Kick-off: two-compartment hotel delivery robot

Firms that rent service robots to hotels want a machine that takes meals and parcels to guest rooms, so that night staff can stay at the desk. It drives itself and rides the lifts. We plan 1,000 a year, as a middle-priced product.

**Load**
- Two separately locked compartments, 10 kg each, each taking a box 230 wide, 170 high and 280 mm deep. Drinks will spill.
- Doors open and close themselves within 3 s, and press with no more than 10 N at the free edge. No driving with a door unlatched.

**Size**
- Turns on the spot inside a 550 mm circle, doors shut.
- At most 1,200 mm high and 60 kg empty.

**Driving, fully loaded**
- 0.8 m/s; 5 degree ramps, holding there without power.
- Lift sills of 8 mm and gaps of 30 mm.
- Stops within 0.3 m.
- Six hours on a charge.

**Safety**
- Detects people ahead and to both sides, and a step down.
- Emergency stop to ISO 13850.
- Empty, it should not topple under a 100 N push at 1 m height, and that push must not loosen a cover.
- Staff can roll a dead robot out of a lift and free a locked-in parcel.

**Fits with**
- The customers' charging dock: sprung contacts 218 mm (minus) and 238 mm (plus) above the floor, met by reversing.
- The guest app, laid out for a 10.1 inch touchscreen, 217 x 136 mm lit, and the hotels' contactless cards.

Battery and electronics must be reachable without taking the robot apart.

We assemble and test in-house. As usual in this trade, we can call on suppliers for machining, sheet metal, castings, mouldings, extrusions, printed parts, rubber, circuit boards and catalogue components.

## Design

**1. What the floor asks of the drive**

I allow 52 kg empty, so 72 kg loaded. On 5 degrees that pulls with 72 x 9.81 x sin 5° = 62 N. On a 165 mm tyre this is 62 x 0.0825 / 2 = 2.6 N m per wheel. A 6.5 inch hub motor gives 5 N m rated and 13 N m peak without gears, and 116 rpm is 1.0 m/s. A geared motor would add a gearbox that this load does not need. A spring-applied 5 N m brake on each wheel holds 2 x 5 / 0.0825 = 121 N without power.

**2. Two cabins in a round plan**

A robot that turns in a crowded lift should be round, with its wheels on the centre line. Side by side, two 230 mm boxes with 3 mm walls are 472 mm wide. In a 550 mm circle that leaves 282 mm of depth, so a 280 mm box leaves 2 mm for door and back wall. Stacked, they fit a 480 mm base. Each liner is 270 x 204 mm at the mouth and 322 mm deep. Its 1 degree draft leaves about 259 x 193 mm at the back. A 6 mm lip at the mouth keeps a sliding parcel off the door.

**3. Keeping the tyres loaded over a sill**

Two wheels and four castors on a rigid base lose grip whenever a castor rises. Sprung drive wheels keep a fixed grip while payload adds 20 kg. I use a rocker on each side instead, with the drive wheel 60 mm behind its axis and the trailing front castor's contact 60 mm ahead. Each takes half the load, so grip grows with payload.

- Travel is -4 to +6 degrees, the last part of it into rubber stops. A 10 mm step under the wheel turns the rocker 4.8 degrees and pitches the chassis 1.2 the other way, 6.0 in all.
- Tyre and castor stand 180 and 70 mm from the centre line, a mean of 125. The rocker's bearings are centred at 110, so little twist remains.
- Both rockers turn on one C45 shaft, which keeps their bearings in line. With half the loaded weight on one rocker, the 14 mm journal sees at most 353 N x 25 mm / 267 mm³ = 33 MPa, about a tenth of C45's yield strength.
- A 75 mm castor wheel sinks 3 mm into a 30 mm gap.

**4. A short path from cabin to floor**

A 6 mm bottom plate and a 4 mm deck, joined by posts and standoffs, form the chassis. The front body standoffs stand 15 mm outboard of the rocker posts. A bridge carries the rear castors and the battery, and two standoffs tie it to the deck. Above, four 20 x 20 extrusions between a folded floor and roof make the body frame. The mouldings carry no frame load.

**5. Doors that lie in the skin**

An outside hinge would stand proud of the shell, so the axis runs inside the leaf, 12 mm from its edge. The recess has 11 mm corners against the leaf's 13, so that the open door's corners clear.

- Each door has a worm gearmotor, 1 N m rated. At 48 degrees a second it opens 105 degrees in 2.2 s.
- A 1.5 N m slip clutch limits the free edge to 1.5 / 0.306 = 4.9 N.
- The gasket resists with about 6 N at 147 mm, 0.9 N m, and the plunger switch adds 0.1. That is all of the motor's rating, so the foam must be soft.
- A solenoid bolt locks the leaf. A door counts as shut only when the bolt's contact and a plunger switch at the free edge are both closed.

**6. Seeing and stopping**

One lidar looks out of a slot in the base cover over about 240 degrees. Two depth cameras, five ultrasonic pairs ahead and one behind cover other heights. Three cliff sensors look down, and a rubber bump strip spans 140 degrees of the skirt's foot. The stop button takes away the driver's RUN signal by wire. The wheels slow at 2.5 m/s², then a relay drops and the brakes apply. The button's second contact cuts the door motors. Its guard well, white like the shell, would leave it without the yellow background that ISO 13850 asks for, so a yellow ABS ring lines the well and shows about 10 mm wide round the red head.

**7. Power, dock and cables**

A 25.6 V, 18 Ah pack holds 461 Wh, which is 6.1 h at 76 W. Two nickel-plated brass strips meet the dock at 218 and 238 mm. Diodes keep them dead off the dock. One trunk climbs beside the cabins through grommets. The wheel cables have slack for the rockers.

**8. Making 1,000 a year**

- **Covers, shells, doors, liners:** injection moulded, mostly ABS. Bosses, window seats and seam tongues come with the shape; formed sheet would need them bonded on. Base covers and shells split at the widest plane and draw straight forward or back.
- **Light parts:** polycarbonate. **Sensor windows:** acrylic that passes infrared.
- **Plates and brackets:** laser-cut steel, bent where needed, powder coated or zinc plated. The cabin shelf is aluminium.
- **Standoffs:** turned free-cutting steel. **Frame posts and hinge arms:** sawn extrusion. **Wheel carriers:** milled aluminium.
- **Bought:** hub motors with brakes, castors, gearmotors, clutches, latches, battery, driver, computers, sensors, screen.

**9. Order of assembly**

1. Fit skirt, sensors and castor bridge to the bottom plate.
2. Build the rockers on their shaft; fit wheels, posts and standoffs.
3. Add the light ring, then the deck with its electronics.
4. Fit charging panel, front base cover and black band.
5. Build the body on a bench: frame, cabins, doors, drives, roof electronics.
6. Lower it onto the base and screw it down with a long driver through the roof.
7. Add flanks, front shell, head and rear shell.
8. Slide in the battery and close the rear base cover.

Two screws free that cover for the battery, computer, power board and brake levers.

**10. Check against the brief**

- Payload and box size: met; about 259 x 193 mm at the narrow end, 322 mm deep, for a box of 230 x 170 x 280. Under 10 kg the 3 mm shelf sees 98 x 281 / 4 / 415 = 17 MPa, and yields at about 190.
- Doors: 2.2 s of 3 and 4.9 N of 10, met by calculation. Closing against gasket and latch ramp is to be tested, with softer foam or a stronger gearmotor, as no torque is spare.
- No driving unlatched: the two contacts in series report it, but the robot then stays put only by its software; to be tested.
- Spills: one-piece liners with rounded corners; whether the 6 mm lip and its bonded joint keep liquid in is to be tested. Missed on a 5 degree descent: the lip holds back at most 6² x 270 / (2 x tan 5°) mm³ = 56 ml, and the gasket is open-cell foam. The lip must be higher.
- Turning circle: met, 500 of 550 mm, over the charging panel's corners.
- Height: met, 1,075 of 1,200 mm.
- Mass: met on the estimate of 52 kg, of 60 allowed; to be weighed.
- Speed, ramp and holding: met by the motors and brakes, 1.0 m/s against 0.8 and 121 N against 62 N; the tyres' grip on the ramp is to be tested.
- Sill and gap: travel suffices; climbing from rest depends on tyre grip and is to be tested.
- Stopping: 1² / (2 x 2.5) = 0.2 m from full speed; to be tested, because the rockers let the body nod. How hard it may slow has to be worked out; from 0.8 m/s, 0.8² / (2 x 0.3) = 1.1 m/s² is enough, plus what the reaction distance asks.
- Six hours: 6.1 h with no reserve; to be tested. Ageing will take it under six, so the pack must grow or the draw fall.
- Detection: sensors placed for people; to be tested. Missed for a step down: the front cliff sensor looks only 66 mm ahead of the castors' contact, and a stop from 0.8 m/s takes 128 mm, so at speed it sees an edge too late. No cliff sensor looks behind, so in reverse it does not see a step down. Sensors looking obliquely down across the full width must find the edge over 200 mm, the stop from full speed, plus the reaction distance, ahead of the castors. Others must watch behind, with reversing slowed to suit. The places of them all have to be worked out.
- ISO 13850: missed; the button latches, is wired and has its yellow background, but the only button is at the rear, out of a guest's sight. A second button, in series with it and with a yellow surround too, must go on the head beside the screen. The room under the cover there asks for a shallow type; its choice and its leads' way past the screen have to be worked out.
- 100 N push: missed. It needs 100 x 1,000 / 510 = 196 mm from the centre of mass to the tipping line. Even in a 550 mm circle, two front castors 140 mm apart that need 60 mm to swing have their swivels at most √(215² - 70²) = 203 mm ahead, and the 20 mm trail leaves 183 mm. I expect toppling at about 65 N, and rocking forward from about 40 N; both are to be tested. Low feet round the rim must catch the tilting robot with its centre of mass still well over 196 mm inside them, because it lands on them with a swing. Their height over sills and ramps, and in the nod of a hard stop, has to be worked out, and the base may have to grow; whether a 550 mm circle is enough is to be tested.
- Covers under that push: to be tested; a front base cover bracket that took all of it would come close to yielding, at 100 x 25.5 / 12 = 213 MPa of S235's 235, and must be thicker.
- Dead robot: missed where staff can't get behind it with a hex key, because both brake levers lie behind the rear base cover and the latch knobs behind the rear shell. Cables must bring levers and knobs to a keyed flap within reach from front and rear. Their way, with slack for the rockers, has to be worked out.
- Dock and screen: met, with strips at 218 mm (minus) and 238 mm (plus), and 217 x 136 mm lit.
- Cards: the reader is an NFC type; the buyer must say whether the hotels' cards are too.
- Lifts: Wi-Fi and 4G are aboard; how the robot calls a lift is still to be settled.
- Service access: met for battery, computer and power board. The door board and display computer need the rear shell off. Missed for the wheel driver, which hangs deep under the deck's front. It must move up behind the rear base cover, perhaps over the navigation computer; room and cooling have to be worked out.
- Price: not costed; this must be done before release.

The model that follows has none of these changes yet. All of them, the wheel driver's move included, hold up its release.

design.py (build123d, millimetres) builds the pieces and their assembly, and ends with product, the parts list, where each made piece names the folder of its shop programs. Its other words: bodies: what moves as one, the first standing still; joins: how the copies of a body hold; joints: a tree, each at 0 in the pose drawn; stops: copies that meet at the end of a range; followers: pushed along until they touch; rolls: how it runs on the floor; order: each copy with the way it comes from, and how far; show: about six seconds of the product at work; along: threaded on before the wire is fixed; carries: the load of its use; yearly: how many are made in a year; spec: the ratings, loads, sizes and flows of such a product; drives: what moves each axis; tools: tool points with their payload; harnesses: wires and cables with their ends, holds and runs, cut to length. Part 1 of 4:

FILE: design.py
"""Two-cabin hotel delivery robot. The front looks toward -y; the origin lies on the floor between the drive wheels."""
from functools import cache
from math import asin, cos, degrees, radians, sin, tan

from build123d import *


# ---- Skin: base
WALL = 3
SEAM = 0.2  # half the gap between front and rear covers
TAPE = 0.1  # bond line
STACK_GAP = 0.5  # over light ring and black band, for the frame's tolerances
BASE_R, RING_R = 240, 242.5
SKIRT_Z, RING_Z, COVER_Z, BAND_Z, SHELL_Z = 22, 84, 96, 298, 308  # lower edges, from the floor up
SKIRT_R = (233, 237.5)  # at its foot and its top
SKIRT_OPEN_R = 198
SONAR_Z, SONAR_PITCH, SONAR_D = 65, 26, 16
SONAR_ANGLES = (-44, -20, 0, 20, 44)
REAR_SONAR_ANGLE = 180  # watches the way to the dock
BUMPER_R, BUMPER_H, BUMPER_ARC = 247, 20, 140  # the bump strip round the skirt's foot
BUMPER_LEAD_ANGLE, BUMPER_LEAD_Z, LEAD_HOLE_D = 64, 36, 4.5
SLOT_Z, SLOT_H, SLOT_DRAFT = 208.5, 41, 1.5
SLOT_BACK = ((30, -171), (260, -40))  # the lidar slot's back wall, in plan
LIDAR_Y, LIDAR_D, LIDAR_H = -190, 76, 41
LOWER_WINDOW_Z, LOWER_WINDOW = 260, (116, 32)
UPPER_WINDOW_Z, UPPER_WINDOW = 901, (84, 21)
PANE, LEDGE = 1.8, 2.5  # a window's seat
LENS_PITCH, LENS_D = 26, 16
LENS_PLAY = 2  # all round, for the bends of the camera's bracket

# ---- Skin: body. Rows: height, half width, front, rear, fullness of the front and rear corners (0.55 is a circle)
SHELL_WALL = 4
BODY_ROWS = [(260, 240, 240, 240, 0.54, 0.55), (540, 236.5, 233, 235, 0.62, 0.57),
             (820, 227.5, 221, 228, 0.71, 0.60), (1100, 217, 207, 219, 0.80, 0.63)]
SHOULDER = Pos(0, 0, 970) * Rot(13.7, 0, 0)  # the sloping plane on which the shells end
FLANK_FOOT, FLANK_KNEE, FLANK_TOP = 124, (86, 540), 598
TONGUE_Z, TONGUE_PITCH = (640, 735, 925), 20  # pairs of tongues, one on each shell, lock the side seams
DOORS_Z = 611  # middle of the gap between the doors; the body's frame is symmetric about it
DOOR_W, DOOR_H, DOOR_T, DOOR_R, DOOR_EDGE, DOOR_WALL = 318, 246, 20, 13, 5, 2.5
DOOR_GAP, DOOR_PLAY = 4, 2.5
HINGE_X, HINGE_Y, DOOR_SWING = 147, -154, 105  # the axis runs inside the leaf
THROAT_Y = (-158, -141)  # the straight part of the door recess
THROAT_R = 11  # its corners, into which those of an open door swing
RECESS_Y, RECESS_W, RECESS_Z, RECESS_R = -250, 552, (333, 900), 60  # its flared mouth

# ---- Skin: head. Outlines: half width, front, rear, fullness of the front and rear corners
HEAD_Z, HEAD_TILT = 1026, 11
HEAD = Pos(0, 0, HEAD_Z) * Rot(HEAD_TILT, 0, 0)  # the joint between head cover and head rim
HEAD_OVAL = (204, 202, 232, 0.78, 0.66)
COLLAR_OVAL = (222, 222, 228, 0.76, 0.62)
NECK_OVAL = (178, 142, 208, 0.72, 0.64)  # under the head
RIM_ROWS = [(0, 0), (-9, 1.5), (-18, 8), (-25, 24)]  # height, inset
NECK_H, CROWN_H = RIM_ROWS[-1][0], 8
SCREEN = Pos(0, -2, -2.5) * Rot(4, 0, 0)  # floor of the screen's recess, on the head
SCREEN_LIT, SCREEN_SIZE = (217, 136), (235, 151, 6)  # 10.1 inch panel
READER_Y, READER = -134, (62, 46, 1)
AERIAL_Y, AERIAL_D, AERIAL_H = 108, 24, 12
GLOW_W, GLOW_H = 240, 11
LED_W, LED_T = 5, 2  # side-lit LED strip
GRILLE_Y, GRILLE_W = -207, 130

# ---- Chassis
WHEEL_D, WHEEL_W, TRACK, AXLE_D, AXLE_FLAT = 165, 45, 360, 16, 7  # 6.5 inch hub motor
AXLE_Z = WHEEL_D / 2
BOTTOM_Z, BOTTOM_T, BOTTOM_R = SKIRT_Z + WALL, 6, 218  # the skirt comes off past it with its sonars
BOTTOM_TOP = BOTTOM_Z + BOTTOM_T
DECK_Z, DECK_T, DECK_R, DECK_REAR = 178, 4, 229, 212
DECK_TOP = DECK_Z + DECK_T
CASTOR_H, CASTOR_D, CASTOR_TRAIL, CASTOR_HOLES, CASTOR_T, CASTOR_ROOM = 100, 75, 20, 48, 2.5, 60
FRONT_CASTOR, REAR_CASTOR = (70, -140), (80, 150)
# On each side a rocker carries the drive wheel and the front castor, and shares its load between them: the tyres' grip grows with the payload
ROCKER_Y, ROCKER_Z, ROCKER_RANGE = -60, 88, (-4, 6)  # degrees: a 10 mm sill under the castor, and under the wheel
ROCKER_POST_X, ROCKER_POST, ROCKER_POST_PITCH = 135, (12, 30), 16
ROCKER_BAR_D, JOURNAL_D, JOURNAL_BORE, SPIGOT_D, ROCKER_WASHER_T = 18, 14, 16, 10, 3
BUSH_FLANGE, END_FLOAT = 1, 0.1
CARRIER_W, CARRIER_Y, CARRIER_R = 36, (-90, 25), 6
CARRIER_X = ROCKER_POST_X - ROCKER_POST[0] / 2 - END_FLOAT - BUSH_FLANGE - CARRIER_W / 2
CARRIER_Z = AXLE_Z - AXLE_FLAT + 0.5  # its underside: the cap bears on the axle's flat, not on the carrier
CAP_T, CAP_HOLES = 8, (18, 32)  # its screws are tightened to 2.5 N m
CASTOR_ARM_T, CASTOR_ARM_HOLES = 8, (20, 40)
BUFFER_D, BUFFER_T, BUFFER_STUD, BUFFER_Y, BUFFER_POST_L = 25, 10, 18, (-135, -10), 55
BRIDGE_T, BRIDGE_X, BRIDGE_FOOT_X, BRIDGE_FOOT_Y = 4, 152, 174, (100, 116)
STANDOFF_D, SPACER_H = 14, 8
DRIVER_Y, DRIVER_FLANGE, DRIVER_HOLES = -122, (130, 88), (120, 78)  # the wheel driver hangs under the deck
POWER_BOARD_Y, POWER_BOARD, POWER_BOARD_HOLES, BOARD_T = 138, (156, 88), (120, 78), 1.6
BATTERY, BATTERY_PLAY = (210, 160, 65), 0.5
TRAY_REAR, TRAY_EAR_W, TRAY_SCREW_X, TRAY_SCREW_Z = 190, 16, 116, 159  # the battery's tray pulls out to the rear
BATTERY_Y = TRAY_REAR - BATTERY_PLAY - BATTERY[1] / 2
STRAP_T = 1.5
BATTERY_PAD, SCREEN_PAD, PAD_R, FOAM_SQUEEZE = (110, 30, 10), (110, 12, 3), 2, 0.32
CLIFFS, CLIFF_D, CLIFF_EAR = [(-163, -96), (0, -186), (163, -96)], 9, 14  # downward sensors, ahead of the castors and the wheels
PORT_Z, PORT_SIZE, PORT_Y = 232, (128, 90), RING_R  # charging panel
STRIP_SIZE, STRIP_Z, STRIP_PITCH = (60, 11, 5), (-14, 6), 40
MAIN_AT, MAIN_D, MAIN_DEPTH, MAIN_WALL = (42, 23), 20, 14, 2.3  # main switch
MAIN_WELL_D, MAIN_WELL = 26, 8
REAR_SCREW_Z, REAR_SCREW_X, PORT_SCREW_X = 201, 78, 42
INSERT_HOLE = 5  # M4 heat-set insert
WELL_D = 10  # sunk seat of an M4 screw in a moulding
COVER_BOSSES = [(s * x, y) for x, y in ((84, -120), (195, -57)) for s in (-1, 1)]
BASE_STANDOFFS = [(s * x, y) for x, y in ((145, -118), (132, 74)) for s in (-1, 1)]
CASTOR_STANDOFFS = [(x, REAR_CASTOR[1]) for x in (-137, 137)]
BODY_STANDOFFS = [(x, y) for y in (-60, 80) for x in (-150, 150)]
ROCKER_POST_SCREWS = [(sx * ROCKER_POST_X, ROCKER_Y + sy * ROCKER_POST_PITCH / 2) for sx in (-1, 1) for sy in (-1, 1)]
BUFFERS = [(s * CARRIER_X, y) for s in (-1, 1) for y in BUFFER_Y]
CASTORS = [(s * x, y) for x, y in (FRONT_CASTOR, REAR_CASTOR) for s in (-1, 1)]
BRIDGE_SCREWS = [(s * BRIDGE_FOOT_X, y) for s in (-1, 1) for y in BRIDGE_FOOT_Y]
SKIRT_SCREWS = [(sx * x, sy * y) for x, y in ((189, 86), (22, 207)) for sx in (-1, 1) for sy in (-1, 1)]
LIDAR_HOLES = (44, 36)
COMPUTER_Y, COMPUTER, COMPUTER_HOLES = 10, (140, 110, 46), (110, 124)
CAMERA, CAMERA_HOLES = (90, 25, 25), 28
LOWER_CAMERA_Y, UPPER_CAMERA_Y = -229, -207  # their front faces
CAMERA_FOOT_Y = -122
GROMMET_D = 25
DECK_GROMMETS = [(s * x, y) for x, y in ((114, -95), (142, 114)) for s in (-1, 1)]

# ---- Body frame and door drives
PLATE_T, PLATE_OFF = 3, 230  # floor and roof lie this far from the doors' middle
FLOOR_Z, ROOF_Z = DOORS_Z - PLATE_OFF, DOORS_Z + PLATE_OFF
ROOF_TOP = ROOF_Z + PLATE_T
FRAME_FRONT, FRAME_REAR = -105, 195  # outer faces of the plates' flanges
PLATE_EDGE = [(202, FRAME_FRONT), (202, 70), (165, 135), (92, 180), (92, FRAME_REAR)]
ROOF_EAR = [(202, -40), (221.5, -18), (221.5, 18), (202, 40)]  # backs both shells at their seam
ACCESS_D = 14  # a straight driver's way to a screw
FRONT_FLANGE_H, REAR_FLANGE_H = 56, 30
FLANGE_SCREW_H, PIVOT_SCREW_H, YOKE_SCREW_H, SHELF_SCREW_H = 20, 16, 46, 30  # rows of screws in the flanges
FRONT_SCREW_X, SHELL_SCREW_X = 190, 75
POST, POST_X, POST_Y = 20, 152, (-89, 110)
POSTS = [(x, y) for y in POST_Y for x in (-POST_X, POST_X)]
FLOOR_GROMMETS = [(-174, 80), (178, -66)]
ROOF_GROMMETS = FLOOR_GROMMETS + [(-178, -66)]
FLANK_BOSS_X, FLANK_BOSS_Y, FLANK_BOSS_Z, FLANK_FOOT_X, FLANK_FOOT_Y = 223.5, 40, 401, 192, 16
CABIN_W, CABIN_H, CABIN_R, CABIN_L, CABIN_DRAFT = 270, 204, 22, 322, 1
CABIN_LIP = 6  # keeps a sliding parcel off the door
CABIN_Z = [DOORS_Z + s * (DOOR_H + DOOR_GAP) / 2 for s in (-1, 1)]
SHELF_Z = CABIN_Z[1] - CABIN_H / 2 - WALL
SHELF_SCREW_Z = SHELF_Z - 19
SHELF_FLANGE, CENTRE_FLANGE = 29, 40  # the shelf's and the centre hinge's; their edges rest on pins in the posts
LAMP_Y, LAMP_H = 110, 50  # on a liner's left wall, from its mouth and its middle
SURROUND_Y, SURROUND = -139, (340, 510)
SURROUND_SCREWS = [(x, z) for x in (-POST_X, POST_X) for z in (-205, 50, 205)]
GASKET_W, GASKET_T, BEAD_W = 6, 5, 2  # soft open-cell foam: the door's bead presses it with about 6 N, 0.9 N m at the hinge
LATCH_X, LATCH_Y, LATCH, LATCH_STROKE, LATCH_HOLES = -149.5, -120, (20, 20, 40), 6, (14, 36)
LATCH_SEAT_Y = LATCH_Y - LATCH[1] / 2
STRIKER_W, STRIKER_T, STRIKER_HOLES = 11, 2, (-10, -24)
STRIKER_NOSE, RAMP_DROP, RAMP_ANGLE = 7, 5.5, 30  # the ramp lifts the bolt of a door that is pushed shut
SHUT_H, SHUT_D, SHUT_TRAVEL = -45, 10, 2.5  # plunger switch under the latch: it clicks 1 mm before the door's edge is home
ARM_L, ARM_EYE, ARM_PAD, ARM_HOLES, ARM_END = 36, 14, 14, (40, 58), DOOR_H / 2 - 8
DOOR_SCREWS = [(x, z) for x in (-120, -10, 100) for z in (-70, 70)]
SHAFT_D, SHAFT_FLAT, SHAFT_BUSH_D, COLLAR_D, PIN_D, CROSS_PIN_D = 8, 7, 10, 10, 6, 3
PIVOT_OFF, MOTOR_H = 259, 38  # pivot bracket from the doors' middle; gearbox face from the bracket
BRACKET_T, BRACKET_PITCH, LIGHT_T = 3, 22, 2  # door brackets; the light ones
GEARBOX_Y = 8.5  # its middle, from its shaft
GEARBOX_HOLES = [(x, GEARBOX_Y + y) for x in (-9, 9) for y in (-16.5, 16.5)]
MOTOR_POST_D, MOTOR_POST_R, MOTOR_POST_ANGLE = 10, 24, 8  # two posts carry the gearmotor, and the inner one is the open door's stop
CAM_H, CAM_T, CAM_R, CAM_ARM, CAM_W = 4.7, 6, 8, 26, 10
CAM_OPEN = 180 - MOTOR_POST_ANGLE - degrees(asin((CAM_W + MOTOR_POST_D) / 2 / MOTOR_POST_R))  # where its arm meets that post
CLUTCH_H, CLUTCH_L = CAM_H + CAM_T + END_FLOAT, 22
SWITCH_AT, SWITCH_PITCH, LEVER_PIVOT, LEVER_REST = (-35.4, 19.5), 9.5, (-8.6, 7.6), 12.5
DOOR_BOARD, DOOR_BOARD_AT, DOOR_BOARD_HOLES = (120, 80), (25, 10), (110, 70)
DISPLAY_BOX, DISPLAY_BOX_AT, DISPLAY_BOX_HOLES = (110, 70, 24), (0, 125), (122, 50)
SPEAKERS, SPEAKER_PITCH, SENSOR_SHELF_X = [(-36, -148), (36, -148)], 48, 16
STOP_Z, FAN_Z, FAN_HOLES = 975, 915, 32
YOKE_T, YOKE_FRONT_X, YOKE_REAR_X = 2, 105, 38
NECK_SCREWS = [(x, y) for x in (-100, 100) for y in (-85, 115)]
NECK_SLOT = (5.5, 4.5)
HEAD_SCREWS = [(s * x, y) for x, y in ((120, -115), (155, 20), (75, 165)) for s in (-1, 1)]
HEAD_JOINT_H = -6  # where the head cover's bosses meet the rim's
NECK_HOLE_Y, NECK_HOLE = 75, (130, 100)
SCREEN_SCREWS = [(x, y) for x in (-128, 128) for y in (-30, -10)]
NUT_HOLE = {3: 4.2, 4: 5.4}  # for self-clinching nuts

UP = (Align.CENTER, Align.CENTER, Align.MIN)
DOWN = (Align.CENTER, Align.CENTER, Align.MAX)
SUB = Mode.SUBTRACT


# ======================================================================== shared features

def across(y):
    """The upright plane at y, sketched in x and z; it faces the front."""
    return Plane.XZ.offset(-y)


def grid(pitch, at=(0, 0)):
    return [(at[0] + i * pitch[0] / 2, at[1] + j * pitch[1] / 2) for i in (-1, 1) for j in (-1, 1)]


def pair(x, v):
    return [(-x, v), (x, v)]


def both_sides(points):
    """A closed outline from its right half."""
    return [*points, *[(-x, y) for x, y in reversed(points)]]


def rod(at, along, d, length):
    return Solid.make_cylinder(d / 2, length, Plane(at, z_dir=along))


def peg(at, along, d, length, draft=1):
    """A boss or core pin that is d across at its start and widens by the draft."""
    return Solid.make_cone(d / 2, d / 2 + length * tan(radians(draft)), length, Plane(at, z_dir=along))


def pilot(at, along, depth):
    """A cored hole for a 2.9 mm tapping screw."""
    return peg(at, along, 2.35, depth, -0.6)


def prism(plane, points, length):
    with BuildPart() as part:
        with BuildSketch(plane):
            Polygon(*points, align=None)
        extrude(amount=length, dir=plane.z_dir)
    return part.part


def holes(plane, points, d, depth=12):
    """Holes in the part that is being built, reaching depth to both sides of the plane."""
    add([rod(plane.from_local_coords((*p, -depth)), plane.z_dir, d, 2 * depth) for p in points], mode=SUB)


def slots(plane, points, depth=6):
    """Upright slots for M4 screws, which set a height by 1 mm each way."""
    with BuildSketch(plane) as sketch:
        with Locations(*points):
            SlotOverall(6.5, 4.5, rotation=90)
    extrude(sketch.sketch, depth, both=True, mode=SUB)


def oval(half, front, rear, k_front, k_rear, inset=0):
    """A plan outline of four quadrants, between a circle and a rounded square."""
    x, f, r = half - inset, inset - front, rear - inset
    return Wire([Edge.make_bezier((x, 0), (x, k_rear * r), (k_rear * x, r), (0, r)),
                 Edge.make_bezier((0, r), (-k_rear * x, r), (-x, k_rear * r), (-x, 0)),
                 Edge.make_bezier((-x, 0), (-x, k_front * f), (-k_front * x, f), (0, f)),
                 Edge.make_bezier((0, f), (k_front * x, f), (x, k_front * f), (x, 0))])


def window(z, size, grow=0):
    """A round-ended sensor window, as a bar through the front."""
    with BuildPart() as part:
        with BuildSketch(across(-200)):
            with Locations((0, z)):
                SlotOverall(size[0] + 2 * grow, size[1] + 2 * grow)
        extrude(amount=60)
    return part.part


def tongues(x, z, reach):
    """A rib inside each side of a front cover, reaching past the seam to line up the rear cover; x is the inner wall, into which it runs out."""
    plan = [(x - 7, 10), (x - 2, 10), (x - 0.4, 6), (x - 0.4, -2), (x + 1, -2), (x + 1, -reach), (x - 7 - reach / 60, -reach)]
    root = 0.9 + reach / 100
    taper = prism(Plane.YZ.offset(-300), [(12, z - 0.8), (12, z + 0.8), (-reach, z + root), (-reach, z - root)], 600)
    return [prism(Plane.XY.offset(z - 3), [(s * u, v) for u, v in plan], 6) & taper for s in (-1, 1)]


# ======================================================================== skin: base

def drum(inset=0):
    return rod((0, 0, 0), (0, 0, 1), 2 * (BASE_R - inset), 400)


def running_gear_openings():
    """Room for the wheels and castors, in the skirt and the bottom plate."""
    with BuildSketch() as sketch:
        with Locations(*[(x, y + 1.5) for x, y in CASTORS[:2]]):  # these swing with the rockers
            SlotCenterToCenter(11, 2 * CASTOR_ROOM, rotation=90)
        with Locations(*CASTORS[2:]):
            Circle(CASTOR_ROOM)
        with Locations((-TRACK / 2, 0), (TRACK / 2, 0)):
            RectangleRounded(WHEEL_W + 10, 152, 6)
    return sketch.sketch


SONAR_PLACES = [Rot(0, 0, a) * Pos(0, -231, SONAR_Z) for a in (*SONAR_ANGLES, REAR_SONAR_ANGLE)]  # middle of each module's front


def skirt_radius(z):
    return SKIRT_R[0] + (SKIRT_R[1] - SKIRT_R[0]) * (z - SKIRT_Z) / (RING_Z - SKIRT_Z)


BUMPER_LEAD = Rot(0, 0, BUMPER_LEAD_ANGLE) * Pos(0, -skirt_radius(BUMPER_LEAD_Z), BUMPER_LEAD_Z)


def make_skirt(drilled=True):
    with BuildPart() as skirt:
        with BuildSketch(Plane.XZ) as section:
            Polygon((SKIRT_OPEN_R, SKIRT_Z), (SKIRT_R[0], SKIRT_Z), (SKIRT_R[1], RING_Z), (SKIRT_R[1] - WALL, RING_Z),
                    (SKIRT_R[0] - WALL + 0.2, BOTTOM_Z), (SKIRT_OPEN_R, BOTTOM_Z), align=None)
            fillet(section.vertices().group_by(Axis.Y)[0].sort_by(Axis.X)[-1], 8)
            fillet(section.vertices().group_by(Axis.Y)[1].sort_by(Axis.X)[-1], 8 - WALL)
        revolve(axis=Axis.Z)
        extrude(running_gear_openings(), BOTTOM_TOP, mode=SUB)
        holes(Plane.XY.offset(SKIRT_Z), SKIRT_SCREWS, 4.5)
        holes(Plane.XY.offset(SKIRT_Z), pair(BRIDGE_FOOT_X - 4, sum(BRIDGE_FOOT_Y) / 2), 28)  # clears the bridge screws
        if drilled:
            for place in SONAR_PLACES:
                holes(Plane(place * Rot(90, 0, 0)), pair(SONAR_PITCH / 2, 0), SONAR_D)
            holes(Plane(BUMPER_LEAD * Rot(90, 0, 0)), [(0, 0)], LEAD_HOLE_D)
    return skirt.part


RING_WEB_Z = RING_Z + WALL  # the shelf that the LED strip lies on


def make_light_ring():
    """One half of the opal ring; its lip sits inside the skirt."""
    with BuildPart() as ring:
        with BuildSketch(Plane.XZ):
            Polygon((231.9, RING_Z - 5), (233.9, RING_Z - 5), (234.3, RING_Z), (RING_R, RING_Z), (RING_R - 0.2, COVER_Z - 2),
                    (BASE_R + 1, COVER_Z - STACK_GAP), (239.2, COVER_Z - STACK_GAP), (239, RING_WEB_Z), (231.7, RING_WEB_Z), align=None)
        revolve(axis=Axis.Z)
        split(bisect_by=across(-SEAM))
    return ring.part


def lidar_slot(grow=0):
    (x0, y0), (x1, y1) = SLOT_BACK
    back, half = 1.15 * grow, lambda y: SLOT_H / 2 + grow - (y + BASE_R) * tan(radians(SLOT_DRAFT))
    with BuildPart() as slot:
        add(prism(Plane.XY, both_sides([(x0, y0 + back), (x1, y1 + back), (x1, -300)]), 400))
        side = [(-310, SLOT_Z - half(-310)), (0, SLOT_Z - half(0)), (0, SLOT_Z + half(0)), (-310, SLOT_Z + half(-310))]
        add(prism(Plane.YZ.offset(-300), side, 600), mode=Mode.INTERSECT)
        fillet([e for e in slot.edges() if e.center().Y > -200 and abs(e.center().X) < x1 - 1 and abs(e.center().Z - SLOT_Z) > 5], 8 + grow)
    return slot.part


def lidar_notch():
    """Open to the rear, so that the cover slides on past the lidar."""
    r = LIDAR_D / 2 + 1.2
    with BuildPart() as notch:
        with BuildSketch(Plane.XY.offset(DECK_TOP + 1)):
            with BuildLine():
                ThreePointArc((-r, LIDAR_Y), (0, LIDAR_Y - r), (r, LIDAR_Y))
                Polyline((r, LIDAR_Y), (r + 1.5, LIDAR_Y + 50), (-r - 1.5, LIDAR_Y + 50), (-r, LIDAR_Y))
            make_face()
        extrude(amount=LIDAR_H + 0.5)
    return notch.part


def make_front_base_cover():
    ribs = [rib & drum(WALL / 2) for z in (130, 265) for rib in tongues(BASE_R - WALL, z, 70)]
    with BuildPart() as room:
        add(drum(WALL))
        add(lidar_slot(WALL), mode=SUB)
        add([peg((x, y, SLOT_Z), (0, -1, 0), 9.5, 25) for x, y in COVER_BOSSES], mode=SUB)
        add(ribs, mode=SUB)
    with BuildPart() as cover:
        with Locations((0, 0, COVER_Z)):
            Cylinder(BASE_R, BAND_Z - COVER_Z, align=UP, rotation=(0, 0, 90))
        split(bisect_by=across(-SEAM))
        add(lidar_slot(), mode=SUB)
        fillet(cover.faces().sort_by(SortBy.AREA).filter_by(GeomType.CYLINDER)[-1].inner_wires()[0].edges(), 4.5)
        add(room.part, mode=SUB)
        add(ribs)
        add(lidar_notch(), mode=SUB)
        add(window(LOWER_WINDOW_Z, LOWER_WINDOW) - drum(PANE), mode=SUB)
        add(window(LOWER_WINDOW_Z, LOWER_WINDOW, -LEDGE), mode=SUB)
        add([peg((x, y, SLOT_Z), (0, -1, 0), INSERT_HOLE, 25, -0.5) - lidar_slot(WALL - 0.4) for x, y in COVER_BOSSES], mode=SUB)
    return cover.part


REAR_COVER_SEATS = [(s * REAR_SCREW_X, DECK_REAR, REAR_SCREW_Z) for s in (-1, 1)]


def make_rear_base_cover():
    """Comes off with two screws, for the computer, the power board and the battery"""
    with BuildPart() as cover:
        with Locations((0, 0, COVER_Z)):
            Cylinder(BASE_R, BAND_Z - COVER_Z, align=UP, rotation=(0, 0, -90))
        split(bisect_by=across(SEAM), keep=Keep.BOTTOM)
        add(drum(WALL) - [peg(at, (0, 1, 0), WELL_D + 5, 40) for at in REAR_COVER_SEATS], mode=SUB)
        add([peg((x, y + WALL, z), (0, 1, 0), WELL_D, 40) for x, y, z in REAR_COVER_SEATS], mode=SUB)
        add([rod(at, (0, 1, 0), 4.5, WALL) for at in REAR_COVER_SEATS], mode=SUB)
        with BuildSketch(across(BASE_R + 1)):
            with Locations((0, PORT_Z)):
                RectangleRounded(PORT_SIZE[0] + 2, PORT_SIZE[1] + 2, 9)
        extrude(amount=20, mode=SUB)
    return cover.part


def make_lower_window():
    with BuildPart() as pane:
        add(window(LOWER_WINDOW_Z, LOWER_WINDOW, -SEAM))
        add(drum(), mode=Mode.INTERSECT)
        add(drum(PANE - TAPE), mode=SUB)
        holes(across(-BASE_R), [(s * LENS_PITCH / 2, LOWER_WINDOW_Z) for s in (-1, 1)], LENS_D + 2 * LENS_PLAY)
    return pane.part


def make_black_band():
    """A ring between base and body; its lip keeps the base covers round."""
    with BuildPart() as band:
        with BuildSketch(Plane.XZ):
            Polygon((234.3, BAND_Z - 5), (236.5, BAND_Z - 5), (236.7, BAND_Z), (BASE_R - 0.3, BAND_Z), (BASE_R - 0.5, SHELL_Z - STACK_GAP),
                    (236.3, SHELL_Z - STACK_GAP), (236.1, BAND_Z + WALL), (234.1, BAND_Z + WALL), align=None)
        revolve(axis=Axis.Z)
    return band.part


# ======================================================================== skin: body

@cache
def body(inset=0):
    return Solid.make_loft([Pos(0, 0, z) * oval(*row, inset) for z, *row in BODY_ROWS])


def flank_outline(grow, x=0):
    foot, knee, top = (FLANK_FOOT + grow, SHELL_Z), (FLANK_KNEE[0] + grow, FLANK_KNEE[1]), FLANK_TOP + grow
    lean = (knee[0] - foot[0]) / (knee[1] - foot[1])
    low, high = (foot[0] - 40 * lean, foot[1] - 40), (knee[0] + (42 + grow) * lean, knee[1] + 42 + grow)
    with BuildSketch(Plane.YZ.offset(x)) as outline:
        with BuildLine():
            Polyline((0, low[1]), low, knee)
            Bezier(knee, high, (56 + grow, top - 1), (0, top))
            mirror(about=Plane.YZ)
        make_face()
    return outline.sketch


def flank(grow=0):
    """The outline of the flank panels, as a bar right through the body."""
    with BuildPart() as bar:
        extrude(flank_outline(grow), 300, both=True)
    return bar.part


def flank_face():
    """What shows of the right panel, with draft on its edge."""
    with BuildPart() as bar:
        loft([flank_outline(-SEAM, 195), flank_outline(-SEAM - 0.6, 245)])
    return bar.part


def door_recess(wall=0, depth=THROAT_Y[1] + 5):
    """The flared recess round the doors; with a wall, its back."""
    w, h, r = DOOR_W + 2 * DOOR_PLAY, 2 * DOOR_H + DOOR_GAP + 2 * DOOR_PLAY, THROAT_R
    draft = (depth - THROAT_Y[0]) * tan(radians(1)) * (-1 if wall else 1)
    rows = [(depth, DOORS_Z, w, h, r, wall + draft), (THROAT_Y[0] + wall / 2, DOORS_Z, w, h, r, wall),
            (RECESS_Y + wall / 2, sum(RECESS_Z) / 2, RECESS_W, RECESS_Z[1] - RECESS_Z[0], RECESS_R, wall)]
    with BuildPart() as recess:
        for y, z, width, height, radius, grow in rows:
            with BuildSketch(across(y)):
                with Locations((0, z)):
                    RectangleRounded(width + 2 * grow, height + 2 * grow, radius + grow)
        loft(ruled=True)
    return recess.part


def shaft_notch():
    """Lets the front shell slide on past the door shafts."""
    with BuildPart() as notch:
        with BuildSketch(Plane.XY.offset(DOORS_Z)):
            with BuildLine():
                ThreePointArc((HINGE_X - 6, HINGE_Y), (HINGE_X, HINGE_Y - 6), (HINGE_X + 6, HINGE_Y))
                Polyline((HINGE_X + 6, HINGE_Y), (HINGE_X + 7, HINGE_Y + 16), (HINGE_X - 7, HINGE_Y + 16), (HINGE_X - 6, HINGE_Y))
            make_face()
        extrude(amount=PIVOT_OFF, both=True)
    return notch.part


def shell_half(side):
    """The solid front (-1) or rear (1) half of the body, from the band to the shoulder."""
    with BuildPart() as half:
        add(body())
        split(bisect_by=across(side * SEAM), keep=Keep.TOP if side < 0 else Keep.BOTTOM)
        split(bisect_by=Plane.XY.offset(SHELL_Z))
        split(bisect_by=Plane(SHOULDER), keep=Keep.BOTTOM)
    return half.part


def shell_tongues(side):
    """Those of the front (-1) or rear (1) shell, which lie behind the other one's edge"""
    ribs = []
    for z in [middle + side * TONGUE_PITCH / 2 for middle in TONGUE_Z]:
        x = section(body(SHELL_WALL), Plane.XY.offset(z), mode=Mode.PRIVATE).bounding_box().max.X
        ribs += [Rot(0, 0, 90 + 90 * side) * rib & body(SHELL_WALL / 2) for rib in tongues(x, z, 120)]
    return ribs


SHELL_SCREW_Z = (FLOOR_Z - FLANGE_SCREW_H, ROOF_Z + FLANGE_SCREW_H)
FRONT_SHELL_SEATS = [(s * FRONT_SCREW_X, FRAME_FRONT, z) for z in SHELL_SCREW_Z for s in (-1, 1)]
REAR_SHELL_SEATS = [(s * SHELL_SCREW_X, FRAME_REAR, z) for z in SHELL_SCREW_Z for s in (-1, 1)]
STOP_WELL_Y, STOP_WELL_D = 208, 48


def make_front_shell():
    with BuildPart() as shell:
        add(shell_half(-1))
        add(door_recess(), mode=SUB)
        fillet([e for e in shell.edges(Select.LAST) if not body(0.5).is_inside(e @ 0.5) and e.bounding_box().size.X > 0.5], 4)
        add(body(SHELL_WALL) - door_recess(SHELL_WALL, THROAT_Y[1]), mode=SUB)
        add([flank(SEAM), shaft_notch()], mode=SUB)
        add(shell_tongues(-1))
        add([peg(at, (0, -1, 0), 9.5, 70, 0.5) & body(SHELL_WALL / 2) for at in FRONT_SHELL_SEATS])
        add(window(UPPER_WINDOW_Z, UPPER_WINDOW) - body(PANE), mode=SUB)
        add(window(UPPER_WINDOW_Z, UPPER_WINDOW, -LEDGE), mode=SUB)
        add([peg(at, (0, -1, 0), INSERT_HOLE, 70, -0.5) & body(SHELL_WALL + 0.3) for at in FRONT_SHELL_SEATS], mode=SUB)
    return shell.part


def make_rear_shell():
    """With a guard well for the stop button and the fan's slots"""
    wells = [peg(at, (0, 1, 0), WELL_D + 5, 50) for at in REAR_SHELL_SEATS]
    wells.append(peg((0, STOP_WELL_Y, STOP_Z), (0, 1, 0), STOP_WELL_D + 7, 30, 30))
    with BuildPart() as shell:
        add(shell_half(1))
        add(body(SHELL_WALL) - wells, mode=SUB)
        add(flank(SEAM), mode=SUB)
        add(shell_tongues(1))
        add([peg((x, y + WALL, z), (0, 1, 0), WELL_D, 50) for x, y, z in REAR_SHELL_SEATS], mode=SUB)
        add([rod(at, (0, 1, 0), 4.5, WALL) for at in REAR_SHELL_SEATS], mode=SUB)
        add(peg((0, STOP_WELL_Y, STOP_Z), (0, 1, 0), STOP_WELL_D, 30, 30), mode=SUB)
        with BuildSketch(across(228)):
            with Locations((0, FAN_Z)), GridLocations(0, 8, 1, 5):
                SlotOverall(60, 4)
        extrude(amount=14, taper=3, mode=SUB)
    return shell.part


def make_stop_surround():
    """The stop button's yellow background: a ring that lines the guard well, and lets the button's head through"""
    foot = (0, STOP_WELL_Y, STOP_Z)
    with BuildPart() as surround:
        add(peg(foot, (0, 1, 0), STOP_WELL_D - 2 * TAPE, 30, 30))
        add(body(), mode=Mode.INTERSECT)
        add(peg(foot, (0, 1, 0), STOP_WELL_D - 4, 30, 30), mode=SUB)
    return surround.part


def make_upper_window():
    with BuildPart() as pane:
        add(window(UPPER_WINDOW_Z, UPPER_WINDOW, -SEAM))
        add(body(), mode=Mode.INTERSECT)
        add(body(PANE - TAPE), mode=SUB)
    return pane.part


@cache
def make_right_flank_panel():
    """Flush in the shells' cut-out; its stepped rim lies behind their edges."""
    seats = [(FLANK_BOSS_X, s * FLANK_BOSS_Y, FLANK_BOSS_Z) for s in (-1, 1)]
    step = SHELL_WALL + 2 * SEAM
    with BuildPart() as panel:
        add(flank(7))
        split(bisect_by=Plane.YZ.offset(150))
        split(bisect_by=Plane.XY.offset(SHELL_Z))
        add(body(), mode=Mode.INTERSECT)
        add(flank(12) - flank_face() - body(step), mode=SUB)
        add(body(step + 2.2), mode=SUB)
        add(flank(-3) & body(WALL), mode=SUB)
        add([peg(at, (1, 0, 0), 6.5, 20) & body(1.5) for at in seats])
        add([pilot(at, (1, 0, 0), 9) for at in seats], mode=SUB)
    return panel.part


def make_left_flank_panel():
    with BuildPart() as panel:
        add(make_right_flank_panel())
        mirror(about=Plane.YZ, mode=Mode.REPLACE)
    return panel.part


# ======================================================================== doors: x across, y up, the joint of the halves on z = 0

def door_tray(side, inset=0):
    """One half of a leaf as a solid; side 1 is the front."""
    with BuildPart() as tray:
        with BuildSketch():
            RectangleRounded(DOOR_W - 2 * inset, DOOR_H - 2 * inset, DOOR_R - inset)
        extrude(amount=DOOR_T / 2 - inset, taper=1)
        fillet(tray.faces().sort_by(Axis.Z)[-1].edges(), DOOR_EDGE - inset)
        if side < 0:
            mirror(about=Plane.XY, mode=Mode.REPLACE)
    return tray.part


ARM_SCREWS, ARM_PADS = ([(HINGE_X - x, s * (ARM_END - ARM_L / 2)) for s in (-1, 1) for x in row] for row in (ARM_HOLES, [ARM_PAD]))
STRIKER_SCREWS = [(LATCH_X, z) for z in STRIKER_HOLES]


def make_door_skin():
    depth = DOOR_T / 2 - DOOR_WALL
    with BuildPart() as skin:
        add(door_tray(1))
        add(door_tray(1, DOOR_WALL), mode=SUB)
        add([peg((*at, 0), (0, 0, 1), 6, depth + 0.5) for at in DOOR_SCREWS + ARM_SCREWS + ARM_PADS])
        for y in (ARM_L / 2 - ARM_END, -50, 0, 50, ARM_END - ARM_L / 2):  # ribs; the outer ones lead the hinge arms' load into the leaf
            add(prism(Plane.YZ.offset(-135), [(y - 0.6, 0.5), (y + 0.6, 0.5), (y + 0.75, depth + 0.5), (y - 0.75, depth + 0.5)], 270))
        add([pilot((*at, 0), (0, 0, 1), depth + 0.3) for at in DOOR_SCREWS + ARM_SCREWS + ARM_PADS], mode=SUB)
        holes(Plane.XZ, [(HINGE_X, 0)], COLLAR_D + 1, DOOR_H)
    return skin.part


def sealing_bead():
    """Stands on the door's back, and presses into the middle of the gasket"""
    with BuildPart() as bead:
        for s, mode in ((1, Mode.ADD), (-1, SUB)):
            grow = (GASKET_W + s * BEAD_W) / 2
            with BuildSketch(Plane.XY.offset(-DOOR_T / 2)):
                RectangleRounded(CABIN_W + 2 * grow, CABIN_H + 2 * grow, CABIN_R + grow)
            extrude(amount=FOAM_SQUEEZE * GASKET_T, dir=(0, 0, -1), taper=s * 8, mode=mode)
    return bead.part


def make_door_panel():
    depth = DOOR_T / 2
    with BuildPart() as panel:
        add(door_tray(-1))
        add(door_tray(-1, DOOR_WALL), mode=SUB)
        add(sealing_bead())
        add([peg((*at, 0), (0, 0, -1), 10.5, depth - 1) for at in DOOR_SCREWS])
        add([peg((*at, -DOOR_WALL), (0, 0, -1), 6.6, depth) for at in DOOR_SCREWS], mode=SUB)
        holes(Plane.XY, DOOR_SCREWS, 3.2)
        add([peg((*at, -2), (0, 0, -1), 6, depth - 3) for at in STRIKER_SCREWS])
        holes(Plane.XY, STRIKER_SCREWS, 2.3)
        holes(Plane.XZ, [(HINGE_X, 0)], COLLAR_D + 1, DOOR_H)
    return panel.part


# ======================================================================== skin: collar and head, in the head's frame

@cache
def collar_body(inset=0):
    """The collar as a solid; with an inset, what lies that far under its skin."""
    foot = HEAD.inverse() * SHOULDER
    return Solid.make_loft([foot * Pos(0, 0, 2 * SEAM - inset) * oval(*COLLAR_OVAL, 0.85 * inset),
                            foot * Pos(0, 0, 7 - 0.6 * inset) * oval(*COLLAR_OVAL, 1 + 0.9 * inset),
                            Pos(0, 0, NECK_H - inset) * oval(*NECK_OVAL, 0.4 * inset)], ruled=True)


def grille_slot(y, width, thick, draft=0.5):
    """An arc that follows the collar's front, as a drafted bar through it."""
    with BuildPart() as bar:
        for h, grow in ((-70, -draft), (-30, draft)):
            with BuildSketch(Plane.XY.offset(h)):
                SlotArc(Edge.make_three_point_arc((-width / 2, y + 2.5), (0, y), (width / 2, y + 2.5)), thick + 2 * grow)
        loft(ruled=True)
    return bar.part


def neck_hole():
    with BuildSketch(Plane.XY.offset(NECK_H - 10)) as sketch:
        with Locations((0, NECK_HOLE_Y)):
            RectangleRounded(*NECK_HOLE, 15)
    return sketch.sketch


def neck_slots(plane, depth=6):
    """Along the diagonals of the neck's screws: they take up the mouldings' shrinkage and keep the head centred"""
    with BuildSketch(plane) as sketch:
        for x, y in NECK_SCREWS:
            with Locations((x, y)):
                SlotOverall(*NECK_SLOT, rotation=45 if x * y > 0 else -45)
    extrude(sketch.sketch, depth, both=True, mode=SUB)


GRILLE_SLOTS = [(GRILLE_Y + dy, GRILLE_W - 24, 2.6) for dy in (-4.5, 0, 4.5)]


def make_collar():
    with BuildPart() as collar:
        add(collar_body())
        add(collar_body(WALL), mode=SUB)
        add(grille_slot(GRILLE_Y, GRILLE_W - 18, 18) - collar_body(0.8), mode=SUB)
        add([grille_slot(*slot, draft=-0.5) for slot in GRILLE_SLOTS], mode=SUB)
        extrude(neck_hole(), 20, mode=SUB)
        neck_slots(Plane.XY.offset(NECK_H))
    return collar.part


@cache
def rim_body(wall=0):
    """The head's bowl as a solid; with a wall, its room."""
    shifts = [(0.3, 1), (0.3, 0.95), (0.75, 0.66), (1, 0.2)]  # of each row, up and inward, for each millimetre of wall
    return Solid.make_loft([Pos(0, 0, h + up * wall) * oval(*HEAD_OVAL, inset + inward * wall)
                            for (h, inset), (up, inward) in zip(RIM_ROWS, shifts)])


GLOW_INSET = RIM_ROWS[-1][1] + 1
GLOW_LEDS_INSET = GLOW_INSET + 4.5
GLOW_LEAD = (0, GLOW_LEDS_INSET + LED_W / 2 - HEAD_OVAL[1])


def make_head_rim():
    with BuildPart() as rim:
        add(rim_body())
        add(rim_body(WALL), mode=SUB)
        add([peg((*at, HEAD_JOINT_H), (0, 0, -1), 11, HEAD_JOINT_H - NECK_H - 1) for at in HEAD_SCREWS])
        add([peg((*at, HEAD_JOINT_H - 2.5), (0, 0, -1), 6.6, 25) for at in HEAD_SCREWS], mode=SUB)
        holes(Plane.XY.offset(HEAD_JOINT_H), HEAD_SCREWS, 3.2)
        add([peg((*at, NECK_H + 9), (0, 0, -1), 10, 8) for at in NECK_SCREWS])
        holes(Plane.XY.offset(NECK_H), NECK_SCREWS, INSERT_HOLE)
        holes(Plane.XY.offset(NECK_H), [GLOW_LEAD], LEAD_HOLE_D)
        extrude(neck_hole(), 20, mode=SUB)
    return rim.part


@cache
def crown_body(wall=0):
    rows = [(-wall / 3, wall), (CROWN_H - 2 - wall, 0.5 + wall), (CROWN_H - wall, 45)]
    return Solid.make_loft([Pos(0, 0, h) * oval(*HEAD_OVAL, inset) for h, inset in rows], ruled=True)


def screen_recess(wall=0):
    with BuildPart() as recess:
        with BuildSketch(Plane(SCREEN).offset(-wall)):
            RectangleRounded(SCREEN_SIZE[0] + 2 * wall, SCREEN_SIZE[1] - 4 + 2 * wall, 4 + wall)
        extrude(amount=25, taper=-12)
    return recess.part


SCREEN_STRAP_H = -14.4  # ends of the bosses that carry the screen's strap


def make_head_cover():
    with BuildPart() as cover:
        add(crown_body())
        fillet(cover.edges().filter_by(lambda e: abs(e.center().Z - CROWN_H + 2) < 0.01), 4.5)
        add(crown_body(WALL), mode=SUB)
        add(screen_recess(2.5).split(Plane.XY.offset(CROWN_H - 1), Keep.BOTTOM))
        add(screen_recess(), mode=SUB)
        with BuildSketch(Plane.XY.offset(-20)):
            with Locations((0, SCREEN.position.Y)):
                RectangleRounded(SCREEN_LIT[0] + 1, SCREEN_LIT[1] + 1, 1.5)
        extrude(amount=30, mode=SUB)
        with BuildSketch(Plane.XY.offset(CROWN_H)):
            with Locations((0, READER_Y)):
                RectangleRounded(READER[0] + 2 * SEAM, READER[1] + 2 * SEAM, 3)
        extrude(amount=-0.6, mode=SUB)
        holes(Plane.XY, [(0, AERIAL_Y)], 10.5)
        for points, h in ((HEAD_SCREWS, HEAD_JOINT_H), (SCREEN_SCREWS, SCREEN_STRAP_H)):
            add([peg((*at, h), (0, 0, 1), 5.8, CROWN_H - 2 - h, 0.5) for at in points])
            add([pilot((*at, h), (0, 0, 1), min(12, 4 - h)) for at in points], mode=SUB)
    return cover.part


def make_light_strip():
    """The bright crescent under the head's front, lit by an LED strip right behind it."""
    with BuildPart() as strip:
        add(Solid.make_loft([Pos(0, 0, NECK_H - h) * oval(*HEAD_OVAL, GLOW_INSET + h / 30) for h in (0, 15)]))
        add(Solid.make_loft([Pos(0, 0, NECK_H - h) * oval(*HEAD_OVAL, GLOW_INSET + 3.4 - h / 60) for h in (-1, 16)]), mode=SUB)
        with BuildSketch(across(-100)):
            with BuildLine():
                ThreePointArc((-GLOW_W / 2, NECK_H - 3), (0, NECK_H - GLOW_H), (GLOW_W / 2, NECK_H - 3))
                Polyline((GLOW_W / 2, NECK_H - 3), (GLOW_W / 2 + 2, NECK_H + 1), (-GLOW_W / 2 - 2, NECK_H + 1), (-GLOW_W / 2, NECK_H - 3))
            make_face()
        extrude(amount=120, mode=Mode.INTERSECT)
    return strip.part


def make_reader_window():
    """Marks where a card is held to the reader under the cover."""
    with BuildPart() as pane:
        with BuildSketch():
            RectangleRounded(*READER[:2], 3)
        extrude(amount=READER[2])
    return pane.part


# ======================================================================== other mouldings

LINER_LEAN = Rot(-CABIN_DRAFT, 0, 0)  # a liner is fitted leaning by its draft, so that its floor is level
LINER_MOUTH = Plane(LINER_LEAN.inverse() * Rot(-90, 0, 0))
LAMP_HOLE_D, HINGE_NECK = 10, 22
LAMP = Pos(-CABIN_W / 2, 0, LAMP_H) * Rot(0, 0, -CABIN_DRAFT) * Pos(0, LAMP_Y, 0) * Rot(0, 90, 0)  # on the liner


def cabin(wall=0):
    with BuildPart() as room:
        with BuildSketch(across(-5)):
            RectangleRounded(CABIN_W + 2 * wall + 0.18, CABIN_H + 2 * wall + 0.18, CABIN_R + wall)
        extrude(amount=CABIN_L + wall + 5, dir=(0, 1, 0), taper=CABIN_DRAFT)
        fillet(room.faces().sort_by(Axis.Y)[-1].edges(), 12 + wall)
    return room.part


def make_cabin_liner(drilled=True):
    with BuildPart() as liner:
        add(cabin(WALL))
        split(bisect_by=LINER_MOUTH)
        with BuildSketch(LINER_MOUTH):
            RectangleRounded(CABIN_W + 15, CABIN_H + 24, CABIN_R + 6)
        extrude(amount=WALL)
        add(cabin(), mode=SUB)
        if drilled:
            holes(Plane(LAMP), [(0, 0)], LAMP_HOLE_D)
    return liner.part


def make_door_surround():
    """Carries gaskets, liners and latches; its wells reach back to the front posts."""
    seat_y, levels = POST_Y[0] - POST / 2, [z - DOORS_Z for z in CABIN_Z]
    latch_holes = [(LATCH_X, z + h) for z in levels for h in LATCH_HOLES]
    with BuildPart() as surround:
        with BuildSketch(across(SURROUND_Y)):
            RectangleRounded(*SURROUND, 14)
            with Locations(*[(0, z + CABIN_LIP / 2) for z in levels]):
                RectangleRounded(CABIN_W, CABIN_H - CABIN_LIP, CABIN_R, mode=SUB)
            with Locations(*[(LATCH_X - 2, z - RAMP_DROP / 2) for z in levels]):
                RectangleRounded(STRIKER_W + 6.5, STRIKER_T + RAMP_DROP + 3, 1, mode=SUB)
            with Locations(*[(LATCH_X, z + SHUT_H) for z in levels]):
                Circle(SHUT_D / 2 + 0.05, mode=SUB)
            with Locations((HINGE_X, 0)):
                RectangleRounded(HINGE_NECK + 2, BRACKET_T + 2, 1, mode=SUB)
        extrude(amount=-WALL)
        add([peg((x, seat_y, z), (0, -1, 0), 15.4, seat_y - SURROUND_Y - 1) for x, z in SURROUND_SCREWS])
        add([peg((x, seat_y - WALL, z), (0, -1, 0), 10.6, 40) for x, z in SURROUND_SCREWS], mode=SUB)
        holes(across(seat_y), SURROUND_SCREWS, 5.5)
        add([peg((x, LATCH_SEAT_Y, z), (0, -1, 0), 7.4, 7) for x, z in latch_holes])
        holes(across(LATCH_SEAT_Y), latch_holes, 3.4)
        add([peg((LATCH_X + x, LATCH_SEAT_Y, z + 7), (0, -1, 0), 2.5, 7) for z in levels for x in (-5, 0, 5)])  # take a pull on the locked door
    return surround.part


def make_door_gasket():
    with BuildPart() as gasket:
        with BuildSketch():
            RectangleRounded(CABIN_W + 2 * GASKET_W, CABIN_H + 2 * GASKET_W, CABIN_R + GASKET_W)
            RectangleRounded(CABIN_W, CABIN_H, CABIN_R, mode=SUB)
        extrude(amount=GASKET_T)
    return gasket.part


STRIP_SCREWS = [(s * STRIP_PITCH / 2, z) for z in STRIP_Z for s in (-1, 1)]
STRIP_TERMINALS = [(0, z) for z in STRIP_Z]
PORT_WELLS = [(s * PORT_SCREW_X, REAR_SCREW_Z - PORT_Z) for s in (-1, 1)]
PORT_DEPTH, PORT_REACH = 17, PORT_Y - DECK_REAR


def port_tray(inset=0):
    with BuildPart() as tray:
        with BuildSketch(Plane.XY.offset(-PORT_DEPTH)):
            RectangleRounded(PORT_SIZE[0] - 2 * inset, PORT_SIZE[1] - 2 * inset, 8 - inset)
        extrude(amount=PORT_DEPTH - inset, taper=1.5)
        fillet(tray.faces().sort_by(Axis.Z)[-1].edges(), 4 - inset)
    return tray.part


def make_charging_panel():
    """Its face lies on z = 0, with y up."""
    with BuildPart() as panel:
        add(port_tray())
        add(port_tray(WALL), mode=SUB)
        add([peg((*at, -PORT_REACH), (0, 0, 1), WELL_D + 5, PORT_REACH - 1) for at in PORT_WELLS])
        add([peg((*at, WALL - PORT_REACH), (0, 0, 1), WELL_D, PORT_REACH) for at in PORT_WELLS], mode=SUB)
        holes(Plane.XY.offset(-PORT_REACH), PORT_WELLS, 4.5)
        holes(Plane.XY, STRIP_SCREWS, 3.4)
        holes(Plane.XY, STRIP_TERMINALS, 8)  # the terminals bear on the strips, with no plastic in the joint
        add(peg((*MAIN_AT, -MAIN_WELL - MAIN_WALL), (0, 0, 1), MAIN_WELL_D + 5, MAIN_WELL + 1, 3))
        add(peg((*MAIN_AT, -MAIN_WELL), (0, 0, 1), MAIN_WELL_D, MAIN_WELL + 1, 3), mode=SUB)  # guards the main switch
        holes(Plane.XY, [MAIN_AT], MAIN_D + 0.1)  # round rocker switch, for a wall of 0.8 to 2.5
    return panel.part


def make_charging_strip():
    with BuildPart() as strip:
        with BuildSketch():
            SlotOverall(*STRIP_SIZE[:2])
        extrude(amount=STRIP_SIZE[2])
        holes(Plane.XY, [(s * STRIP_PITCH / 2, 0) for s in (-1, 0, 1)], 3)
    return strip.part


# ======================================================================== sheet metal, whose holes of 2, 3, 4, 5 and 6 are tapped

def folded(plane, path, t, width):
    """Sheet folded along a path through the middle of its thickness, with an inside radius of one thickness."""
    path = [Vector(*p) for p in path]
    ways = [(b - a).normalized() for a, b in zip(path, path[1:])]
    normals = [Vector(-w.Y, w.X) for w in ways]
    mitres = [normals[0], *[(a + b) / (1 + a.dot(b)) for a, b in zip(normals, normals[1:])], normals[-1]]
    left, right = ([p + m * (s * t / 2) for p, m in zip(path, mitres)] for s in (1, -1))
    with BuildPart() as sheet:
        with BuildSketch(plane) as section:
            Polygon(*right, *reversed(left), align=None)
            for k in range(1, len(path) - 1):
                inner, outer = (left, right) if ways[k - 1].cross(ways[k]).Z > 0 else (right, left)
                fillet(section.vertices().sort_by_distance(inner[k])[0], t)
                fillet(section.vertices().sort_by_distance(outer[k])[0], 2 * t)
        extrude(amount=width / 2, both=True)
    return sheet.part


def trim_plan(points):
    """Cuts the part that is being built to an outline seen from above."""
    add(prism(Plane.XY.offset(-300), points, 1500), mode=Mode.INTERSECT)


CAP_SCREWS = [p for middle in pair(CARRIER_X, 0) for p in grid(CAP_HOLES, middle)]
CLIFF_SCREWS = [(x, y - CLIFF_EAR) for x, y in CLIFFS]

def make_bottom_plate():
    with BuildPart() as plate:
        Cylinder(BOTTOM_R, BOTTOM_T, align=UP)
        extrude(running_gear_openings(), BOTTOM_T, mode=SUB)
        fillet([e for e in plate.edges().filter_by(Axis.Z) if Vector(e.center().X, e.center().Y).length > BOTTOM_R - 0.1 and abs(e.center().Y) > 100], 4)
        with BuildSketch():
            with Locations((-BOTTOM_R, 0), (BOTTOM_R, 0)):
                Rectangle(60, 152)
        extrude(amount=BOTTOM_T, mode=SUB)
        holes(Plane.XY, BASE_STANDOFFS + ROCKER_POST_SCREWS, 6.6)
        holes(Plane.XY, CAP_SCREWS, 11)  # a key's way to them
        holes(Plane.XY, CLIFFS, CLIFF_D + 0.5)
        holes(Plane.XY, BRIDGE_SCREWS, 6)
        holes(Plane.XY, SKIRT_SCREWS, 4)
        holes(Plane.XY, CLIFF_SCREWS, 3)
    return plate.part


CASTOR_SCREWS = [p for middle in CASTORS for p in grid((CASTOR_HOLES, CASTOR_HOLES), middle)]
CASTOR_ARM_SCREWS = [p for middle in pair(CARRIER_X, ROCKER_Y) for p in grid(CASTOR_ARM_HOLES, middle)]
BRIDGE_TOP = CASTOR_H + BRIDGE_T


def make_castor_arm():
    """The right rocker's front half, which also meets the buffers; turned over, it is the left one's."""
    (x, y), pad = FRONT_CASTOR, CASTOR_HOLES / 2 + 8
    inner, outer, tail = CARRIER_X - CARRIER_W / 2, CARRIER_X + CARRIER_W / 2, BUFFER_Y[1] + 15
    with BuildPart() as arm:
        with BuildSketch() as plan:
            Polygon((outer, tail), (inner, tail), (inner, ROCKER_Y - 10), (x - pad, y + pad), (x - pad, y - pad), (x + pad, y - pad), (outer, y - 10), align=None)
            fillet(plan.vertices(), 6)
        extrude(amount=CASTOR_ARM_T / 2, both=True)
        holes(Plane.XY, CASTOR_ARM_SCREWS[4:], 6.6)
        holes(Plane.XY, CASTOR_SCREWS[4:8], 5)
    return arm.part


def make_castor_bridge():
    """Carries the rear castors below and the battery above; two standoffs lead the castors' load to the deck."""
    leg, top, foot = BRIDGE_X + BRIDGE_T / 2, CASTOR_H + BRIDGE_T / 2, BOTTOM_TOP + BRIDGE_T / 2
    with BuildPart() as bridge:
        add(folded(Plane.XZ, both_sides([(BRIDGE_FOOT_X + 10, foot), (leg, foot), (leg, top)]), BRIDGE_T, 400))
        trim_plan(both_sides([(80, 60), (115, 92), (190, 92), (190, 111), (176, 125), (146, 125), (146, 156), (131, 174), (131, 180), (127, 184)]))
        holes(Plane.XY.offset(CASTOR_H), CASTOR_SCREWS[8:], 5)
        holes(Plane.XY.offset(CASTOR_H), CASTOR_STANDOFFS, 6.6)
        holes(Plane.XY.offset(BOTTOM_TOP), BRIDGE_SCREWS, 6.6)
    return bridge.part


def make_battery_tray():
    """A drawer under the deck's pad: lips round the battery, a handle, and two ears that are screwed to the deck's."""
    half, lip, ear = LIGHT_T / 2, 16, TRAY_SCREW_Z - BRIDGE_TOP
    x, y = (size / 2 + BATTERY_PLAY + half for size in BATTERY[:2])
    edge, inner, outer = x - 2 * LIGHT_T, TRAY_SCREW_X - TRAY_EAR_W / 2, TRAY_SCREW_X + TRAY_EAR_W / 2
    with BuildPart() as tray:
        add(folded(Plane.YZ, [(-y, lip), (-y, half), (y, half), (y, ear + 8)], LIGHT_T, 2 * outer))
        add(prism(across(100), both_sides([(edge, -1), (edge, lip), (outer, ear - 12), (outer, ear + 9), (inner - 4, ear + 9), (60, lip + 4)]), 200), mode=Mode.INTERSECT)
        add(folded(Plane.YZ, [(y, lip), (y, 2 * lip + 4), (y + lip, 2 * lip + 4)], LIGHT_T, 100))
        add(folded(Plane.XZ, both_sides([(x, lip), (x, half)]), LIGHT_T, 100))
        holes(across(y), pair(TRAY_SCREW_X, ear), 4.5)
    return tray.part


COVER_FOOT_HOLES = (13, 24)
COVER_FOOT_SCREWS = [(x, y + d) for x, y in COVER_BOSSES for d in COVER_FOOT_HOLES]
CAMERA_FOOT_SCREWS = [(s * 12, CAMERA_FOOT_Y) for s in (-1, 1)]
LIDAR_SCREWS = grid(LIDAR_HOLES, (0, LIDAR_Y))
COMPUTER_SCREWS = grid(COMPUTER_HOLES, (0, COMPUTER_Y))
DRIVER_SCREWS = grid(DRIVER_HOLES, (0, DRIVER_Y))
POWER_BOARD_SCREWS = grid(POWER_BOARD_HOLES, (0, POWER_BOARD_Y))


def make_deck():
    """Its rear flange takes the charging panel and the cover, and two ears below take the battery's tray."""
    y, ear, half = DECK_REAR - DECK_T / 2, TRAY_REAR - DECK_T / 2, DECK_T / 2
    edge = TRAY_REAR - 3 * DECK_T
    with BuildPart() as deck:
        add(folded(Plane.YZ, [(-BASE_R, half), (y, half), (y, REAR_SCREW_Z - DECK_Z + 9)], DECK_T, 2 * BASE_R))
        Cylinder(DECK_R, 100, mode=Mode.INTERSECT)
        trim_plan(both_sides([(BASE_R, -BASE_R), (BASE_R, edge), (86, edge), (86, BASE_R)]))
        add([folded(Plane.YZ.offset(s * TRAY_SCREW_X), [(edge - 10, half), (ear, half), (ear, TRAY_SCREW_Z - DECK_Z - 8)], DECK_T, TRAY_EAR_W) for s in (-1, 1)])
        holes(Plane.XY, BASE_STANDOFFS + CASTOR_STANDOFFS + ROCKER_POST_SCREWS + BUFFERS + BODY_STANDOFFS, 6.6)
        holes(Plane.XY, COVER_FOOT_SCREWS + CAMERA_FOOT_SCREWS + COMPUTER_SCREWS, 4)
        holes(Plane.XY, DRIVER_SCREWS + POWER_BOARD_SCREWS, 3)
        holes(Plane.XY, LIDAR_SCREWS, 3.4)
        holes(Plane.XY, DECK_GROMMETS, GROMMET_D)
        holes(across(y), [(s * x, REAR_SCREW_Z - DECK_Z) for x in (REAR_SCREW_X, PORT_SCREW_X) for s in (-1, 1)], 4)
        holes(across(ear), pair(TRAY_SCREW_X, TRAY_SCREW_Z - DECK_Z), 4)
    return deck.part


def make_cover_bracket():
    half, h = LIGHT_T / 2, SLOT_Z - DECK_TOP
    with BuildPart() as bracket:
        add(folded(Plane.YZ, [(half, h + 8), (half, half), (COVER_FOOT_HOLES[1] + 7, half)], LIGHT_T, 18))
        holes(Plane.XY, [(0, y) for y in COVER_FOOT_HOLES], 4.5)
        holes(Plane.XZ, [(0, h)], 4.5)
    return bracket.part


def camera_screws(front):
    return [(s * CAMERA_HOLES / 2, front + CAMERA[1] / 2) for s in (-1, 1)]


LIDAR_LEAD_Z = 204
